**Hand-over after the customer visit: cylinder for a log splitter**

The customer builds log splitters for farms, hire yards and homeowners. He needs a hydraulic cylinder that drives the wedge along the beam and pulls it back under power. Volume is 5,000 a year, and we should aim to build it for US$130.

His beam, wedge and pump are in production, so these points are fixed:

- **Pump:** 42 l/min, relief valve at 241 bar. Operators hold the lever at both ends of travel.
- **Beam end:** a 20 mm thick lug with a 1-1/8 in pin that grips 46 mm at most. There is 32 mm of room behind the pin's centre, and the lug needs 60 mm in front of it.
- **Wedge end:** the rod's tip pushes the wedge. A 1/2 in bolt, parallel to the pin and 28 mm from the tip, pulls it back. The wedge's cheeks are 50 mm apart and reach 70 mm back from the tip.
- **Length:** pin to bolt 870 ± 5 mm with the wedge parked. Travel 605 to 615 mm.
- **Hoses:** two 3/4-14 NPT female ports, in line, facing 45 degrees up on the valve's side.
- **Guard:** apart from the ports, the body must fit inside a 130 mm circle.

What he wants from it:

- At least 175 kN of push after friction.
- Out and back in 15 s at the pump's full flow.
- No more than 32 kg, as one person fits it.
- A 360 bar proof test with no leak and no lasting change of size.
- Service outdoors all year, with oil from -15 to 70 °C.
- Dealers must be able to change the moving seals with ordinary hand tools.

The wedge slides on the beam, which takes the side load from the log.

We are a general hydraulics and fabrication firm. We have laser and plasma cutting, presses, machining centres, lathes, honing, welding and painting. Foundries, forges, heat treaters, platers, spring makers, moulders and steel and seal stockists are all within reach.

---

**What the pump and the beam decide**

The pressure is given, so the push sets the bore. A 3.5 in bore gives 24.1 MPa × 6,207 mm² = 150 kN, which is too little. A 4 in bore, 101.6 mm, gives 24.1 × 8,107 = 195 kN, or about 182 kN after 7 percent of seal friction. A 4.5 in bore would push harder but needs 11.3 litres out and back, or 16.1 s at 0.7 l/s. The 4 in bore needs 8.6 litres and takes 12.4 s.

The wedge's cheeks are 50 mm apart, so a plain 2 in rod doesn't fit. The next common inch size down is 1.75 in, 44.45 mm. Fully out, pin and bolt are 1,479 mm apart, and I estimate that with this rod the open cylinder would buckle at about 295 kN, 1.5 times the push. That is too little beside an operator, as makers commonly ask for 2.5 or more. So the rod is 2 in, 50.8 mm, and its last 72 mm are turned down to 47 mm to pass between the cheeks. It is 1.7 times as stiff and buckles at 295 × 1.7 = 500 kN at most, barely 2.5 times the push, so this has to be worked out with the bearings' play, then tested. It leaves an annulus that pulls with 147 kN.

The parked length adds up like this: 91 mm from pin to the cap's inner face, 53 for the piston, 609.6 of stroke, 63.4 for the gland and 52 from there to the bolt. That makes 869 mm.

**A tube that is also the frame**

Tie rods would give a body that unbolts, but even four M12 rods outside a 114.3 mm tube measure 138 mm across, and the guard allows 130. So the tube carries the load itself, with the base welded in.

The tube is 114.3 mm outside with a 6.35 mm wall, in S355 bought cold drawn. At 360 bar the hoop stress at the bore is 36 × (114.3² + 101.6²) / (114.3² − 101.6²) = 307 MPa, against a yield of 355. A 5 mm wall would reach 385 MPa. A 9.5 mm wall would add 6.7 kg to a 31 kg cylinder and break the 32 kg limit.

The base cap is turned from S355, 23 mm thick. The hardest case is the pull, when the ears drag on the middle while the tube holds the rim. Treated as a disc held at its rim, with the load spread over a 50 mm circle, it sees about 250 MPa. At 20 mm it would see about 330. S355 bar more than 100 mm across yields at about 295, so even 250 is too near for a load that repeats, and the blank must be cut from 25 mm plate, which yields at 345. The cap sits on a shoulder 12 mm inside the tube, which sets its depth without a fixture, and a bevelled groove is welded down to that shoulder.

**Two ears on a 46 mm pin**

The 22 mm gap for the lug leaves 12 mm for each ear. In S355, filling that width and the 32 mm behind the pin, the metal behind the hole would see 147,000 / (4 × 12 × 17.6) = 174 MPa in shear. S355 yields in shear at about 205, which is too close for a load that repeats. A forged base with ears in one piece would have the same problem in a steel of that strength, and needs dies as well.

I use weldable 450 HB wear plate, 10 mm thick. It sees 251 MPa in shear at the tip and 342 MPa under the pin, and it yields at over 1,000. The ears are laser cut, preheated and welded with 6 mm fillets. Both 28.8 mm holes are then bored in one pass, because a welding jig won't hold two finished holes in line closely enough.

**Keeping the gland in without a big spanner**

An operator who holds the lever at full stroke puts 195 kN through the piston into the gland. A threaded gland would hold that, but it means cutting a large thread in every tube, and a dealer would need a special spanner to free it after years outdoors. The cost aim and the hand-tool rule both point to a split ring of 4.5 mm spring wire, half in a groove in the tube and half against the gland.

The groove leaves a 4.1 mm wall, so the axial stress there is 195,000 / 1,419 = 137 MPa. The ring can't close because the gland's 96.9 mm neck lies inside it. Two M5 screws with heavy washers overlap the ring and keep the gland from sliding inward. M6 washers would foul the 69 mm nose that the 2 in rod's seals need. To open it, the dealer removes the screws, taps the gland in 5 mm and picks the ring out. The groove's inner side is a 20 degree ramp, so that seals slide back into the bore uncut.

**Guiding a long rod from a short gland**

At full stroke the centre of the piston's wear ring is only 61 mm from the centre of the gland's wear band. Each millimetre by which the load runs off line costs 195 / 61 = 3.2 kN on each of them. I get this length by putting the rod seal and wiper in a nose that stands 16 mm out of the tube, and by setting the wear ring on the base side of the piston seal. A usual rule of thumb would want about 81 mm. Those 20 mm are more than the beam end, the wedge end and the parked length can spare between them, and the beam guides the wedge, so I stay at 61. How far the load runs off line on his beam has to be measured before release.

**Piston, rod and ports**

The piston is C45, turned from bar. At both ends it has an 80 mm hub, which leaves a 10.8 mm wide ring for the oil when the piston is against a stop. The 12 mm oil holes sit 4 mm off their bosses' centres, toward the ends of the tube, to open into those rings. On the return stroke oil leaves the base hole at about 8.3 m/s, which costs only a fraction of a bar.

The rod is 42CrMo4 bar, bought ground, chromed and polished, so we only saw, turn, thread and drill it. An M30 × 2 all-metal lock nut at 800 Nm clamps the piston to the rod's shoulder with about 165 kN. That is only just above the 147 kN pull, and a usual scatter of 20 percent leaves 132, so the torque must rise and the joint be tested.

The port bosses are turned from S355, with a saddle milled to fit the tube. A 32 mm boss would have only 2.7 mm of wall outside the thread, and an over-tightened taper fitting could split it. At 46 mm the wall is 9.7 mm and takes ln(46 / 26.67) / ln(32 / 26.67) = 3 times the wedging pressure before it yields right through. The bosses are threaded before welding, and the thick wall keeps the bead away from the thread.

The gland is ductile iron, turned with its bore, grooves and outside in one chucking. Round the rod seal its nose sees 36 × (69² + 60.35²) / (69² − 60.35²) = 270 MPa at 360 bar, against a yield of 370.

Seals, wear rings, nut, screws, washers and shipping plugs are bought. The O-rings are nitrile. The piston seal, U-cup and wiper are polyurethane. The O-rings are squeezed 17 to 21 percent.

**Order of assembly**

Weld the ears to the cap and bore them. Weld the bosses to the tube, hone it, then weld in the cap. Wash, mask and paint before any seal goes in. Dress the piston, clamp it on the rod and slide both into the tube. Pass the loaded gland over the rod, with a protector over the cross hole, and push it past the groove. Grease the groove, snap in the ring, draw the gland back and fit the screws with thread lock. Then cycle, proof test, drain and plug.

**The check**

- **Push:** met on paper, with about 182 kN after 7 percent friction and 176 after 10, against 175. The friction has to be measured.
- **Out and back:** met, 12.4 s against 15.
- **Travel and parked length:** met, 609.6 and 869 mm against 605 to 615 and 865 to 875.
- **Beam end:** met. The ears are 22 mm apart and 42 mm over both, with 29 mm behind the pin and 62 mm clear in front, inside the fillets, against 20, 46, 32 and 60.
- **Wedge end:** the fit is met. The rod's tip is 47 mm thick over 72 mm, and its 14.3 mm hole is 28 mm from the end. When parked, 78 mm of the rod stands clear of the wiper, which leaves room for the tip and the 5 mm ramp behind it. A safe pull back is missed until the return has its own relief valve.
- **Ports and guard:** met. The ports are as asked, and the body is 114.3 mm across, against 130.
- **Mass:** met, about 31 kg against 32, with the tube and rod at 12 each.
- **Proof test:** to be tested. The plain wall holds at 307 MPa. At the ring groove and the cap weld I estimate local peaks of 305 to 360 MPa already at 241 bar, so small spots may yield at 360, and the edges of the oil holes may do so already at 241. Fatigue there has to be worked out. The piston seal and U-cup are rated for 350 bar, so their maker must clear them for 360.
- **Holding at the ends of travel:** to be tested. I estimate that the ring groove gives way at about 480 kN, some 2.5 times the push. Parked, the piston presses on the cap with 147 kN, or about 100 MPa.
- **Oil temperature:** met, as the seals are chosen for -20 to 80 °C, against -15 to 70.
- **Outdoor service:** to be tested. The open mouth round the gland relies on grease, and the rod's turned tip and cross hole are bare steel and need a coat that the model lacks.
- **Hand tools:** met for the moving seals. The O-ring under the piston needs the 800 Nm nut undone.
- **Cost:** not costed. Quotes for 5,000 a year must be set against US$130. Finished chromed bar, the wire ring and a rod end without an eye serve it.

Other weak spots remain. A boss that splits sprays oil at 241 bar, so fittings must not be over-tightened, and the thick wall has to be tested with one that is. The piston may bed into the rod's shoulder, where I estimate up to 270 MPa, close to the yield of thick C45 bar. More torque adds to that, so the piston needs quenched and tempered steel. If the wedge jams on the way back, the customer's 1/2 in bolt sees 147,000 / (2 × 127) = 579 MPa in shear and may go first. Its ends could hit the operator, so the return needs its own relief valve, set to suit the bolt's grade, which costs some pull.

The model below has no relief for the return. The bolt's grade, the valve's setting and its place in the circuit must be settled with the customer before a splitter runs.

design.py (build123d, millimetres) builds the pieces and their assembly, and ends with product, the parts list, where each made piece names the folder of its shop programs. Its other words: bodies: what moves as one, the first standing still; joins: how the copies of a body hold; joints: a tree, each at 0 in the pose drawn; after: joints that move first; holds_by: the pair that keeps a setting, or hand, or load; flexible: thin and springy; stops: copies that meet at the end of a range; order: each copy with the way it comes from, and how far; show: about six seconds of the product at work; stands: false if it is held, hung or bolted down; mounted: what a wall, door or bench holds; comes_out: pulls right out; part_of: the larger machine; yearly: how many are made in a year; spec: the ratings, loads, sizes and flows of such a product; aside: pushed off its place meanwhile; tolerances: datums, sizes and fits that matter, by piece.

FILE: design.py
from math import cos, dist, pi, radians, sin, tan

from build123d import *


# Ratings and edges
BORE = 101.6
STROKE = 609.6
WORKING_BAR = 241
PUSH = round(WORKING_BAR / 10 * pi / 4 * BORE ** 2)  # newtons of the oil on the piston
LEAD_ANGLE = 20  # of the lead-ins for the seals
EDGE = 0.5  # broken edges

# Barrel; lengths run from the base
BARREL_D = 114.3
BARREL_L = 730
BARREL_EDGE = 1
BASE_R = 3  # the rounded edge beside the cap's weld
MOUTH_LEAD = 3.5
RING_WIRE = 4.5
RING_AT = BARREL_L - 18  # the lip beyond it holds the ring's wedging force
RING_FLOOR = 1
RING_RAMP = RING_WIRE / 2 / tan(radians(LEAD_ANGLE))  # leads the seals from the groove into the bore
RING_GAP = 25  # degrees, enough to close the ring into the bore
RING_POINT = 1.2  # chamfered ends let a pick under the ring

# Base cap, let into the barrel and groove welded down to its shoulder; the spigot backs the root
CAP_T = 23
CAP_PROUD = 3
CAP_SEAT_D = 104
CAP_SEAT_L = 12
CAP_D = CAP_SEAT_D - 0.2
CAP_SPIGOT_D = BORE - 0.6
CAP_RIM = CAP_PROUD + CAP_SEAT_L  # from the outer face to the shoulder
CAP_LAND = 1.5  # melted by the root pass
CAP_BEVEL = (CAP_RIM - CAP_LAND) * tan(radians(40))  # width of the weld groove

# Clevis
EAR_T = 10
EAR_W = 55
EAR_GAP = 22
EAR_REACH = 68  # from the cap to the hole's centre
EAR_TIP = 29  # from the hole's centre
EAR_HOLE = 28.8  # takes a 1-1/8 in clevis pin; both are bored in line after welding
PIN_AT = -CAP_PROUD - EAR_REACH

# Ports, 3/4-14 NPT to ASME B1.20.1
PORT_AT = (31, 671)
PORT_LEAN = 45
NPT_D = 26.67
NPT_PITCH = 1.814
NPT_MOUTH = 26.57  # the inner thread's root at the gauge plane, which is the boss's face
NPT_TAPER = 1 / 16  # on the diameter; the thread is cut with it right through the boss, and drawn plain
NPT_CORE = 23.4  # 59/64 in tap drill
OIL_HOLE = 12
OIL_EDGE = 0.6  # inner chamfer, over which the seals pass
OIL_SHIFT = 4  # toward the barrel's ends, so that the piston never covers a hole
OIL_AT = (PORT_AT[0] - OIL_SHIFT, PORT_AT[1] + OIL_SHIFT)
BOSS_D = 46  # a thick wall outside the thread, as taper fittings get over-tightened
BOSS_H = 19.5
BOSS_EDGE = 1
BOSS_DROP = 5.5  # below the barrel's crown, before the saddle is cut
PLUG_D = 29
PLUG_H = 8
PLUG_SHANK = 10
PLUG_SOCKET = 12
PLUG_FLUTES = 18
FLUTE_R = 5
FLUTE_DEPTH = 0.25
PLUG_TURN = 6 * 360  # degrees that free a plug

# Piston; lengths run from the face that meets the cap
PISTON_AT = CAP_T - CAP_PROUD
PISTON_D = BORE - 0.4
PISTON_L = 53
PISTON_BORE = 32  # wider than the rod's thread, which the O-ring must pass
HUB_D = 80  # leaves a way for the oil at both ends of the stroke
HUB_R = 3  # at the root of the front hub
LAND = (13.5, 40)
POCKET_D = 65  # takes a thin-walled 46 mm socket
POCKET_L = 36.5  # two full threads stand out of the nut
POCKET_R = 5
# Grooves are (start, width, root diameter)
WEAR_GROOVE = (16, 12.9, BORE - 3.2)  # for a 1/16 x 1/2 in wear ring, as far from the gland as the port allows
SEAL_GROOVE = (32, 4.2, BORE - 11)  # ISO 7425-1 section
SHANK_GROOVE = (44.5, 3.6, PISTON_BORE + 4.2)  # ISO 3601-2 section

# Rod, of bar that is sold ground, hard chromed and polished; lengths run from its inner end
ROD_D = 50.8
PULL = round(PUSH * (1 - (ROD_D / BORE) ** 2))  # newtons of the oil on the annulus
ROD_OUT = 96
ROD_START = PISTON_AT + 1
ROD_L = BARREL_L + ROD_OUT - ROD_START
ROD_LEAD = 3
TIP_D = 47  # passes between the wedge's cheeks
TIP_L = 72
TIP_RAMP = (ROD_D - TIP_D) / 2 / tan(radians(LEAD_ANGLE))  # leads the seals onto the full rod
ROD_HOLE = 14.3  # 9/16 in, takes the wedge's 1/2 in bolt
ROD_HOLE_AT = ROD_L - 28
SHANK_D = 30  # M30 x 2
SHANK_PITCH = 2
SHANK_L = PISTON_AT + PISTON_L - ROD_START
PILOT_D = PISTON_BORE - 0.04  # centres the piston
PILOT_LEAD = 2
THREAD_L = 35
RELIEF_D = 27
RELIEF_W = 4  # with a round floor
NUT_AF, NUT_H = 46, 30  # DIN 980 V M30
SHOULDER_EDGE = 0.2

# Gland; lengths run from the face that stops the piston
GLAND_AT = PISTON_AT + PISTON_L + STROKE
GLAND_D = BORE - 0.05
GLAND_BORE = ROD_D + 0.35
GLAND_LEAD = 2
NOSE_D = 69
NOSE_OUT = 16  # the nose holds rod seal and wiper, so that the wear band lies far from the piston
NOSE_R = 1  # at its root and its edge
GLAND_L = BARREL_L + NOSE_OUT - GLAND_AT
SEAT_AT = RING_AT - GLAND_AT
NECK_D = BORE - RING_WIRE - 0.2  # unpainted; lies inside the ring and keeps it open
NECK_LEAD = 1
FACE_AT = SEAT_AT + RING_WIRE / 2  # level with the ring, so that the keeper washers lie on both
GLAND_PUSH = RING_WIRE + EDGE  # inward travel that uncovers the ring
ORING_GROOVE = (14, 6.2, 96)  # ISO 3601-2 section with one backup ring
BAND_GROOVE = (21, 19.3, ROD_D + 3.2)  # for a 1/16 x 3/4 in wear ring
CUP_GROOVE = (43, 8.7, 60.35)  # for a 2 x 2.375 x 0.312 in U-cup
WIPER_GROOVE = (55.5, 5, 60.35)  # for a 2 in snap-in wiper
WIPER_MOUTH = 56.85
KEEPER_D, KEEPER_L, KEEPER_AF, KEEPER_HEAD = 5, 12, 8, 3.5  # ISO 4017 M5 x 12
KEEPER_R = 43
KEEPER_CORE, KEEPER_TAP, KEEPER_DRILL = 4.2, 12, 15
WASHER_BORE, WASHER_D, WASHER_T = 5.3, 15, 2  # DIN 7349 M5, overlaps the retaining ring

# Seals; O-rings are (bore, cord)
GLAND_ORING = (95, 3.55)
ENERGISER = (90, 3.55)
SHANK_ORING = (31.5, 2.65)
SEAL_WALL = 2.55
BACKUP_W = 1.4
BACKUP_SPLIT = 0.3  # a scarf cut whose ends overlap, drawn square
CUP_L = 7.9
WIPER_L = 9.5
BAND_WALL = 1.55
BAND_SPLIT = 2
SIDE_PLAY = 0.2
LIP = 0.5  # a free lip stands this far into what it seals


def lead(length):
    """How far a lead-in of that length narrows, a side."""
    return length * tan(radians(LEAD_ANGLE))


def cut_grooves(from_d, *grooves):
    """Takes grooves, sunk from the diameter from_d, out of the sketch of a turned outline."""
    for start, width, root in grooves:
        with Locations(((from_d + root) / 4, start + width / 2)):
            Rectangle(abs(from_d - root) / 2, width, mode=Mode.SUBTRACT)


def corner(sketch, *point):
    """The corner of a turned outline at that radius and height."""
    return min(sketch.vertices(), key=lambda v: dist((v.X, v.Y), point))


def make_barrel():
    r, ro, seat, hole = BORE / 2, BARREL_D / 2, CAP_SEAT_D / 2, OIL_HOLE / 2
    with BuildPart() as barrel:
        with BuildSketch(Plane.XZ) as wall:
            Polygon((seat + EDGE, 0), (ro, 0), (ro, BARREL_L - BARREL_EDGE),
                    (ro - BARREL_EDGE, BARREL_L), (r + lead(MOUTH_LEAD), BARREL_L), (r, BARREL_L - MOUTH_LEAD),
                    (r, CAP_SEAT_L), (seat, CAP_SEAT_L), (seat, EDGE), align=None)
            fillet(corner(wall, ro, 0), BASE_R)
            with BuildLine():  # ring groove: a round flank that bears, a floor and a ramp
                flank = CenterArc((r, RING_AT), RING_WIRE / 2, 0, 90)
                Polyline(flank @ 1, (r, RING_AT - RING_FLOOR - RING_RAMP), (r + RING_WIRE / 2, RING_AT - RING_FLOOR), flank @ 0)
            make_face(mode=Mode.SUBTRACT)
        revolve(axis=Axis.Z)
        with Locations(*[Location((r + OIL_EDGE, 0, z), (0, 90, 0)) for z in OIL_AT]):
            Cylinder(hole, BARREL_D - BORE, align=(Align.CENTER, Align.CENTER, Align.MIN), mode=Mode.SUBTRACT)
            Cone(hole + 3 * OIL_EDGE, hole, 3 * OIL_EDGE, align=(Align.CENTER, Align.CENTER, Align.MAX), mode=Mode.SUBTRACT)
    return barrel.part


def make_base_cap():
    r, spigot = CAP_D / 2, CAP_SPIGOT_D / 2
    with BuildPart() as cap:
        with BuildSketch(Plane.XZ):
            Polygon((0, 0), (r - CAP_BEVEL, 0), (r, CAP_RIM - CAP_LAND), (r, CAP_RIM), (spigot, CAP_RIM),
                    (spigot, CAP_T - EDGE), (spigot - EDGE, CAP_T), (0, CAP_T), align=None)
        revolve(axis=Axis.Z)
    return cap.part


def make_clevis_ear():
    with BuildPart() as ear:
        with BuildSketch():
            with Locations((EAR_W / 2 - EAR_TIP, 0)):
                Circle(EAR_W / 2)
                Rectangle(EAR_REACH + EAR_TIP - EAR_W / 2, EAR_W, align=(Align.MIN, Align.CENTER))
            Circle(EAR_HOLE / 2, mode=Mode.SUBTRACT)
        extrude(amount=EAR_T)
    return ear.part


def make_port_boss():
    r, thread = BOSS_D / 2, NPT_D / 2
    with BuildPart() as boss:
        with BuildSketch(Plane.XZ):
            Polygon((thread, -BOSS_DROP), (r, -BOSS_DROP), (r, BOSS_H - BOSS_EDGE), (r - BOSS_EDGE, BOSS_H),
                    (thread, BOSS_H), align=None)
        revolve(axis=Axis.Z)
        with Locations((0, 0, -BARREL_D / 2)):  # saddle
            Cylinder(BARREL_D / 2, 2 * BOSS_D, rotation=(0, 90, 0), mode=Mode.SUBTRACT)
    return boss.part


def make_shipping_plug():
    with BuildPart() as plug:
        Cylinder(PLUG_D / 2, PLUG_H, align=(Align.CENTER, Align.CENTER, Align.MIN))
        chamfer(plug.edges().sort_by(Axis.Z)[-1], EDGE)
        with BuildSketch():  # finger grip
            with PolarLocations(PLUG_D / 2 + FLUTE_R - FLUTE_DEPTH, PLUG_FLUTES):
                Circle(FLUTE_R)
        extrude(amount=PLUG_H, mode=Mode.SUBTRACT)
        Cylinder(NPT_D / 2, PLUG_SHANK, align=(Align.CENTER, Align.CENTER, Align.MAX))
        with BuildSketch(Plane.XY.offset(PLUG_H)):
            RegularPolygon(PLUG_SOCKET / 2, 6, major_radius=False)
        extrude(amount=-PLUG_SHANK, mode=Mode.SUBTRACT)
    return plug.part


def make_rod():
    r, tip, shank, pilot, relief = ROD_D / 2, TIP_D / 2, SHANK_D / 2, PILOT_D / 2, RELIEF_D / 2
    pilot_at, floor = THREAD_L + RELIEF_W, relief + RELIEF_W / 2
    with BuildPart() as rod:
        with BuildSketch(Plane.XZ):
            Polygon((0, 0), (relief, 0), (shank, shank - relief), (shank, pilot_at),
                    (pilot - lead(PILOT_LEAD), pilot_at), (pilot, pilot_at + PILOT_LEAD), (pilot, SHANK_L),
                    (r - SHOULDER_EDGE, SHANK_L), (r, SHANK_L + SHOULDER_EDGE),
                    (r, ROD_L - TIP_L - TIP_RAMP), (tip, ROD_L - TIP_L),
                    (tip, ROD_L - ROD_LEAD), (tip - lead(ROD_LEAD), ROD_L), (0, ROD_L), align=None)
            with Locations((floor, THREAD_L + RELIEF_W / 2)):
                Circle(RELIEF_W / 2, mode=Mode.SUBTRACT)
        revolve(axis=Axis.Z)
        with Locations((0, 0, ROD_HOLE_AT)):
            Cylinder(ROD_HOLE / 2, 2 * ROD_D, rotation=(0, 90, 0), mode=Mode.SUBTRACT)
    return rod.part


def make_piston():
    r, hub, pocket, bore = PISTON_D / 2, HUB_D / 2, POCKET_D / 2, PISTON_BORE / 2
    with BuildPart() as piston:
        with BuildSketch(Plane.XZ) as section:
            Polygon((pocket + EDGE, 0), (hub - EDGE, 0), (hub, EDGE), (hub, LAND[0]), (r - EDGE, LAND[0]), (r, LAND[0] + EDGE),
                    (r, LAND[1] - EDGE), (r - EDGE, LAND[1]), (hub, LAND[1]), (hub, PISTON_L - EDGE), (hub - EDGE, PISTON_L),
                    (bore + EDGE, PISTON_L), (bore, PISTON_L - EDGE), (bore, POCKET_L + EDGE), (bore + EDGE, POCKET_L),
                    (pocket, POCKET_L), (pocket, EDGE), align=None)
            fillet(corner(section, pocket, POCKET_L), POCKET_R)
            fillet(corner(section, hub, LAND[1]), HUB_R)
            cut_grooves(PISTON_D, WEAR_GROOVE, SEAL_GROOVE)
            cut_grooves(PISTON_BORE, SHANK_GROOVE)
        revolve(axis=Axis.Z)
    return piston.part


def make_gland():
    r, neck, nose, bore, mouth = GLAND_D / 2, NECK_D / 2, NOSE_D / 2, GLAND_BORE / 2, WIPER_MOUTH / 2
    with BuildPart() as gland:
        with BuildSketch(Plane.XZ) as section:
            Polygon((bore + EDGE, 0), (r - lead(GLAND_LEAD), 0), (r, GLAND_LEAD), (r, SEAT_AT), (neck, SEAT_AT),
                    (neck, FACE_AT - NECK_LEAD), (neck - lead(NECK_LEAD), FACE_AT), (nose, FACE_AT), (nose, GLAND_L),
                    (mouth, GLAND_L), (mouth, WIPER_GROOVE[0]), (bore, WIPER_GROOVE[0]), (bore, EDGE), align=None)
            fillet([corner(section, nose, z) for z in (FACE_AT, GLAND_L)], NOSE_R)
            with Locations((neck + RING_WIRE / 2, SEAT_AT)):  # seat for the retaining ring
                Circle(RING_WIRE / 2, mode=Mode.SUBTRACT)
            cut_grooves(GLAND_D, ORING_GROOVE)
            cut_grooves(GLAND_BORE, BAND_GROOVE, CUP_GROOVE, WIPER_GROOVE)
        revolve(axis=Axis.Z)
        with Locations((0, 0, FACE_AT)), PolarLocations(KEEPER_R, 2):
            Hole(KEEPER_D / 2, KEEPER_TAP)
            Hole(KEEPER_CORE / 2, KEEPER_DRILL)
    return gland.part


def make_retaining_ring():
    with BuildPart() as ring:
        with BuildSketch(Plane.XZ), Locations((BORE / 2, 0)):
            Circle(RING_WIRE / 2)
        revolve(axis=Axis.Z, revolution_arc=360 - RING_GAP)
        chamfer(ring.faces().filter_by(GeomType.PLANE).edges(), RING_POINT)
    return ring.part


def make_piston_nut():
    with BuildPart() as nut:
        with BuildSketch():
            RegularPolygon(NUT_AF / 2, 6, major_radius=False)
            Circle(SHANK_D / 2, mode=Mode.SUBTRACT)
        extrude(amount=NUT_H)
    return nut.part


def make_keeper_screw():
    with BuildPart() as screw:
        with BuildSketch():
            RegularPolygon(KEEPER_AF / 2, 6, major_radius=False)
        extrude(amount=KEEPER_HEAD)
        Cylinder(KEEPER_D / 2, KEEPER_L, align=(Align.CENTER, Align.CENTER, Align.MAX))
    return screw.part


def make_flat_ring(inside, outside, width, split=0):
    """Washer, piston seal, backup ring and wear bands; a split lets a hard ring spring into its groove."""
    with BuildPart() as ring:
        with BuildSketch():
            Circle(outside / 2)
            Circle(inside / 2, mode=Mode.SUBTRACT)
            if split:
                Rectangle(split, outside, align=(Align.CENTER, Align.MIN), mode=Mode.SUBTRACT)
        extrude(amount=width)
    return ring.part


def make_o_ring(bore, cord):
    with BuildPart() as ring:
        Torus((bore + cord) / 2, cord / 2)
    return ring.part


def make_rod_seal():
    """U-cup; its lips point to -z, toward the oil."""
    r, ro = ROD_D / 2, CUP_GROOVE[2] / 2
    middle = (r + ro) / 2
    with BuildPart() as seal:
        with BuildSketch(Plane.XZ):
            Polygon((r, 0), (r - LIP, 1), (r + 0.1, CUP_L / 2), (r + 0.1, CUP_L), (ro - 0.1, CUP_L), (ro - 0.1, CUP_L / 2),
                    (ro + LIP, 1), (ro, 0), (middle + 1, 0), (middle, CUP_L / 2), (middle - 1, 0), align=None)
        revolve(axis=Axis.Z)
    return seal.part


def make_wiper():
    """L-section; its lip points to +z, out of the gland."""
    r, heel, neck, body = ROD_D / 2, WIPER_GROOVE[2] / 2, WIPER_MOUTH / 2 - 0.1, WIPER_GROOVE[1] - SIDE_PLAY
    with BuildPart() as wiper:
        with BuildSketch(Plane.XZ):
            Polygon((r + 0.6, 0), (heel, 0), (heel, body), (neck, body), (neck, WIPER_L - 2), (r + 0.6, WIPER_L),
                    (r - LIP, WIPER_L), (r + 0.6, body), align=None)
        revolve(axis=Axis.Z)
    return wiper.part


AXIS_Z = BARREL_D / 2
PORT_WAY = Vector(0, sin(radians(PORT_LEAN)), cos(radians(PORT_LEAN)))


def station(x, toward=PORT_WAY):
    """The place x from the base, with Z along the cylinder."""
    return Plane((x, 0, AXIS_Z), x_dir=toward, z_dir=(1, 0, 0)).location


def port(x, height=0):
    """The place that height above the barrel's skin, with Z out of the port."""
    return Plane(Vector(x, 0, AXIS_Z) + PORT_WAY * (BARREL_D / 2 + height), x_dir=(1, 0, 0), z_dir=PORT_WAY).location


def keeper(side, height=0):
    return station(GLAND_AT + FACE_AT + height) * Pos(side * KEEPER_R, 0, 0)


def fit(d, z, size, ra=3.2):
    """The limits and finish of a turned diameter."""
    return {"at": [0, d / 2, z], "size": size, "ra": ra}


def groove_fit(groove, size):
    start, width, root = groove
    return fit(root, start + width / 2, size, 1.6)


if __name__ == "__main__":
    ear, boss, plug, screw = make_clevis_ear(), make_port_boss(), make_shipping_plug(), make_keeper_screw()
    washer = make_flat_ring(WASHER_BORE, WASHER_D, WASHER_T)
    piston_seal = make_flat_ring(BORE - 2 * SEAL_WALL, BORE, SEAL_GROOVE[1] - SIDE_PLAY)
    wear_ring = make_flat_ring(WEAR_GROOVE[2], WEAR_GROOVE[2] + 2 * BAND_WALL, WEAR_GROOVE[1] - SIDE_PLAY, BAND_SPLIT)
    wear_band = make_flat_ring(BAND_GROOVE[2] - 2 * BAND_WALL, BAND_GROOVE[2], BAND_GROOVE[1] - SIDE_PLAY, BAND_SPLIT)
    backup_ring = make_flat_ring(ORING_GROOVE[2], BORE, BACKUP_W, BACKUP_SPLIT)
    backup_at = GLAND_AT + ORING_GROOVE[0] + ORING_GROOVE[1] - BACKUP_W
    assembly = Compound(children=[
        station(0) * make_barrel(),  # Barrel-1
        station(-CAP_PROUD) * make_base_cap(),  # Base cap-1
        *[Location((PIN_AT, y, AXIS_Z), (90, 0, 0)) * ear for y in (-EAR_GAP / 2, EAR_GAP / 2 + EAR_T)],  # Clevis ear
        *[port(x) * boss for x in PORT_AT],  # Port boss
        *[port(x, BOSS_H) * plug for x in PORT_AT],  # Shipping plug
        station(ROD_START, (0, 1, 0)) * make_rod(),  # Rod-1
        station(PISTON_AT) * make_piston(),  # Piston-1
        station(PISTON_AT + POCKET_L - NUT_H) * make_piston_nut(),  # Piston lock nut-1
        station(PISTON_AT + SHANK_GROOVE[0] + SHANK_GROOVE[1] / 2) * make_o_ring(*SHANK_ORING),  # Shank O-ring-1
        station(PISTON_AT + SEAL_GROOVE[0] + SEAL_GROOVE[1] / 2) * make_o_ring(*ENERGISER),  # Energiser O-ring-1
        station(PISTON_AT + SEAL_GROOVE[0] + SIDE_PLAY / 2) * piston_seal,  # Piston seal-1
        station(PISTON_AT + WEAR_GROOVE[0] + SIDE_PLAY / 2) * wear_ring,  # Piston wear ring-1
        station(GLAND_AT) * make_gland(),  # Gland-1
        station(GLAND_AT + ORING_GROOVE[0] + (ORING_GROOVE[1] - BACKUP_W) / 2) * make_o_ring(*GLAND_ORING),  # Gland O-ring-1
        station(backup_at) * backup_ring,  # Backup ring-1
        station(GLAND_AT + BAND_GROOVE[0] + SIDE_PLAY / 2) * wear_band,  # Rod wear band-1
        station(GLAND_AT + CUP_GROOVE[0] + (CUP_GROOVE[1] - CUP_L) / 2) * make_rod_seal(),  # Rod seal-1
        station(GLAND_AT + WIPER_GROOVE[0]) * make_wiper(),  # Wiper-1
        station(RING_AT, (0, 0, -1)) * make_retaining_ring(),  # Retaining ring-1
        *[keeper(side) * washer for side in (1, -1)],  # Keeper washer
        *[keeper(side, WASHER_T) * screw for side in (1, -1)],  # Keeper screw, thread lock
    ])

OUT, BACK = [1, 0, 0], [-1, 0, 0]
NUT = "Piston lock nut-1"
PLUGS_OUT = {"base plug": PLUG_TURN, "rod plug": PLUG_TURN}
product = {
    "name": "Welded double-acting hydraulic cylinder, 4 in bore x 24 in stroke",
    "yearly": 5000,

    "pieces": {
        "Barrel": {"folder": "barrel", "material": "structural steel S355", "finish": "black paint", "inside": "steel"},  # as drawn tube, E355+SR
        "Base cap": {"folder": "base_cap", "material": "structural steel S355", "finish": "black paint"},
        "Clevis ear": {"folder": "clevis_ear", "material": "wear steel 450 HB", "finish": "black paint"},  # weldable plate; the pin bears at 340 MPa
        "Port boss": {"folder": "port_boss", "material": "structural steel S355", "finish": "black paint"},
        "Rod": {"folder": "rod", "material": "alloy steel 42CrMo4", "finish": "chrome"},  # quenched and tempered bar
        "Piston": {"folder": "piston", "material": "steel C45", "finish": "steel"},
        "Gland": {"folder": "gland", "material": "ductile iron", "finish": "black paint", "inside": "steel"},  # grade 600-3; only its nose and outer face are painted
        "Retaining ring": {"folder": "retaining_ring", "material": "spring steel", "finish": "zinc steel"},
        "Shipping plug": {"bought": "3/4 NPT threaded shipping plug", "material": "HDPE", "finish": "#c4a46c plastic",
                          "threads": [{"male": True, "d": NPT_D, "pitch": NPT_PITCH, "from": [0, 0, 0], "to": [0, 0, -PLUG_SHANK]}]},
        "Piston lock nut": {"bought": "DIN 980 V M30x2 all-metal lock nut, class 10", "material": "bolt steel 23MnB4", "finish": "steel",
                            "threads": [{"male": False, "d": SHANK_D, "pitch": SHANK_PITCH, "from": [0, 0, 0], "to": [0, 0, NUT_H]}]},
        "Shank O-ring": {"bought": "ORING %gx%g" % SHANK_ORING, "material": "rubber NBR"},
        "Energiser O-ring": {"bought": "ORING %gx%g" % ENERGISER, "material": "rubber NBR"},
        "Gland O-ring": {"bought": "ORING %gx%g" % GLAND_ORING, "material": "rubber NBR"},
        "Piston seal": {"bought": "polyurethane piston seal cap for a 4 in bore, 350 bar", "material": "TPU", "finish": "orange plastic"},
        "Backup ring": {"bought": "cut PTFE backup ring 96 x 101.6 x 1.4", "material": "PTFE", "finish": "white plastic", "flexible": True},
        "Piston wear ring": {"bought": "split wear ring for a 4 in bore, 1/16 x 1/2 in", "material": "PA6-GF30", "finish": "dark grey plastic", "flexible": True},
        "Rod wear band": {"bought": "split wear ring for a 2 in rod, 1/16 x 3/4 in", "material": "PA6-GF30", "finish": "dark grey plastic", "flexible": True},
        "Rod seal": {"bought": "polyurethane U-cup 2 x 2.375 x 0.312 in, 350 bar", "material": "TPU", "finish": "blue plastic"},
        "Wiper": {"bought": "polyurethane snap-in wiper for a 2 in rod", "material": "TPU", "finish": "black plastic"},
        "Keeper washer": {"bought": "DIN 7349 M5 heavy washer", "material": "mild steel S235", "finish": "zinc steel"},
        "Keeper screw, thread lock": {"bought": f"ISO4017 M{KEEPER_D}x{KEEPER_L}"},
    },
    "bodies": {
        "body": ["Barrel-1"],
        "ram": ["Rod-1", "Piston-1", NUT, "Shank O-ring-1", "Energiser O-ring-1", "Piston seal-1", "Piston wear ring-1"],
        "base plug": ["Shipping plug-1"],
        "rod plug": ["Shipping plug-2"],
    },
    "joins": [  # MIG welds: the cap's groove filled, 6 mm fillets round the ears, 4 mm round the bosses' feet; a jig sets ears and bosses
        ["Base cap-1", "Barrel-1", "weld"],
        *[[f"Clevis ear-{n}", "Base cap-1", "weld"] for n in (1, 2)],
        *[[f"Port boss-{n}", "Barrel-1", "weld"] for n in (1, 2)],
        ["Retaining ring-1", "Barrel-1", "snap"],  # squeezed shut, it springs into its groove
        ["Rod seal-1", "Gland-1", "snap"],  # folded, it springs open into its closed groove
        ["Gland O-ring-1", "Gland-1", "snap"],  # stretched over the gland, it snaps into its groove
    ],
    "joints": [
        # Until the wedge is bolted on, the rod can also be turned all round to line up its hole
        {"name": "stroke", "type": "slide", "on": "body", "moves": "ram", "at": [GLAND_AT, 0, AXIS_Z], "axis": OUT,
         "range": [0, STROKE], "holds_by": "load", "after": PLUGS_OUT},  # oil shut in by the splitter's valve holds it
        *[{"name": name, "type": "screw", "on": "body", "moves": name, "at": list(port(x, BOSS_H).position), "axis": list(PORT_WAY),
           "pitch": NPT_PITCH, "range": [0, PLUG_TURN], "comes_out": True} for name, x in zip(PLUGS_OUT, PORT_AT)],
    ],
    "stops": [
        {"joint": "stroke", "at": 0, "between": ["Piston-1", "Base cap-1"]},
        {"joint": "stroke", "at": STROKE, "between": ["Piston-1", "Gland-1"]},
    ],
    "order": [
        {"group": "base", "steps": [
            {"put": ["Base cap-1"]},
            {"put": ["Clevis ear-1", "Clevis ear-2"], "from": BACK, "travel": 20}]},
        {"put": ["Barrel-1"]},
        {"put": ["Port boss-1", "Port boss-2"], "from": list(PORT_WAY), "travel": 20},
        {"put": ["@base"], "from": BACK, "travel": 40},
        {"group": "ram", "steps": [
            {"put": ["Piston-1"]},
            {"put": ["Shank O-ring-1"], "from": OUT, "travel": 30},
            {"put": ["Energiser O-ring-1"], "from": OUT, "travel": 40},
            {"put": ["Piston seal-1"], "from": OUT, "travel": 40},
            {"put": ["Piston wear ring-1"], "from": BACK, "travel": 40},
            {"put": ["Rod-1"], "from": OUT, "travel": 70},
            {"put": [NUT], "from": BACK, "travel": 50}]},  # oiled, to 800 Nm (165 kN), with the rod in a split bronze clamp
        {"put": ["@ram"], "from": OUT, "travel": BARREL_L},
        {"group": "gland", "steps": [
            {"put": ["Gland-1"]},
            {"put": ["Rod wear band-1"], "from": BACK, "travel": 50},
            {"put": ["Rod seal-1"], "from": OUT, "travel": 40},
            {"put": ["Wiper-1"], "from": OUT, "travel": 20},
            {"put": ["Backup ring-1"], "from": BACK, "travel": 40},
            {"put": ["Gland O-ring-1"], "from": BACK, "travel": 40}]},
        {"put": ["@gland"], "from": OUT, "travel": 160},  # over a protector that covers the rod's cross hole
        {"put": ["Retaining ring-1"], "from": OUT, "travel": 130,  # the gland is pushed past the groove, then drawn back; grease coats lip and groove
         "aside": {copy: [-GLAND_PUSH, 0, 0] for copy in ("Gland-1", "Rod wear band-1", "Rod seal-1", "Wiper-1", "Backup ring-1", "Gland O-ring-1")}},
        {"put": ["Keeper washer-1", "Keeper washer-2"], "from": OUT, "travel": 130},
        {"put": ["Keeper screw, thread lock-1", "Keeper screw, thread lock-2"], "from": OUT, "travel": 130},
        {"put": ["Shipping plug-1", "Shipping plug-2"], "from": list(PORT_WAY), "travel": 30},
    ],
    "show": [
        {"move": PLUGS_OUT, "seconds": 1},
        {"move": {"stroke": STROKE}, "seconds": 2.8, "steady": True},
        {"move": {"stroke": 0}, "seconds": 2.2, "steady": True},
    ],
    "stands": False,
    "mounted": ["Clevis ear-1", "Clevis ear-2"],  # they swing on the beam's pin, and the wedge carries the rod's end
    "part_of": "log splitter",
    "tolerances": {piece: {"general": "ISO 2768-mK", "features": features} for piece, features in {
        "Barrel": [fit(BORE, BARREL_L / 2, "H8", 0.4), fit(CAP_SEAT_D, CAP_SEAT_L / 2, "H10"), fit(BORE + RING_WIRE, RING_AT - RING_FLOOR / 2, "H9", 1.6)],
        "Base cap": [fit(CAP_D, CAP_RIM - CAP_LAND / 2, "h10")],
        "Rod": [fit(ROD_D, ROD_L / 2, "h8", 0.2), fit(PILOT_D, SHANK_L - 2, "h8", 0.8)],
        "Piston": [fit(PISTON_D, LAND[1] - 2, "h9"), fit(PISTON_BORE, PISTON_L - 2, "H8", 1.6), groove_fit(WEAR_GROOVE, "h8"),
                   groove_fit(SEAL_GROOVE, "h9"), groove_fit(SHANK_GROOVE, "H9")],
        "Gland": [fit(GLAND_D, ORING_GROOVE[0] / 2, "h8", 1.6), fit(GLAND_BORE, BAND_GROOVE[0] / 2, "H9", 1.6), fit(NECK_D, SEAT_AT + EDGE, "h9"),
                  groove_fit(ORING_GROOVE, "h9"), groove_fit(BAND_GROOVE, "H8"), groove_fit(CUP_GROOVE, "H9"), groove_fit(WIPER_GROOVE, "H9")],
    }.items()},
    "spec": {
        "size": [EAR_TIP - PIN_AT + BARREL_L + ROD_OUT, None, None],
        "grams": 30700,
        "celsius": [-20, 80],
        "use": "outdoor",
        "mates": [[f"Port boss-{n}", "3/4 NPT"] for n in (1, 2)],
        # The push is the theoretical rating; seal friction takes 5 to 7 percent of it
        "work": [{"drive": "stroke", "by": "fluid", "out": "stroke", "travel": STROKE, "newtons": PUSH}],
        "loads": [{"in": "Barrel-1", "bar": WORKING_BAR},
                  {"on": "Rod-1", "newtons": PUSH, "way": BACK, "at": [BARREL_L + ROD_OUT, 0, AXIS_Z]},
                  {"on": "Rod-1", "newtons": PULL, "way": OUT, "at": [ROD_START + ROD_HOLE_AT, 0, AXIS_Z]}],
        "flows": [  # from each port into its own chamber, with the piston at that end
            {"of": "hydraulic oil", "bar": WORKING_BAR, "in": list(port(x, 3).position), "out": [hole, 0, AXIS_Z - (HUB_D + BORE) / 4],
             "open": {"stroke": end}, "bore": 10} for x, hole, end in zip(PORT_AT, OIL_AT, (0, STROKE))],
    },
}
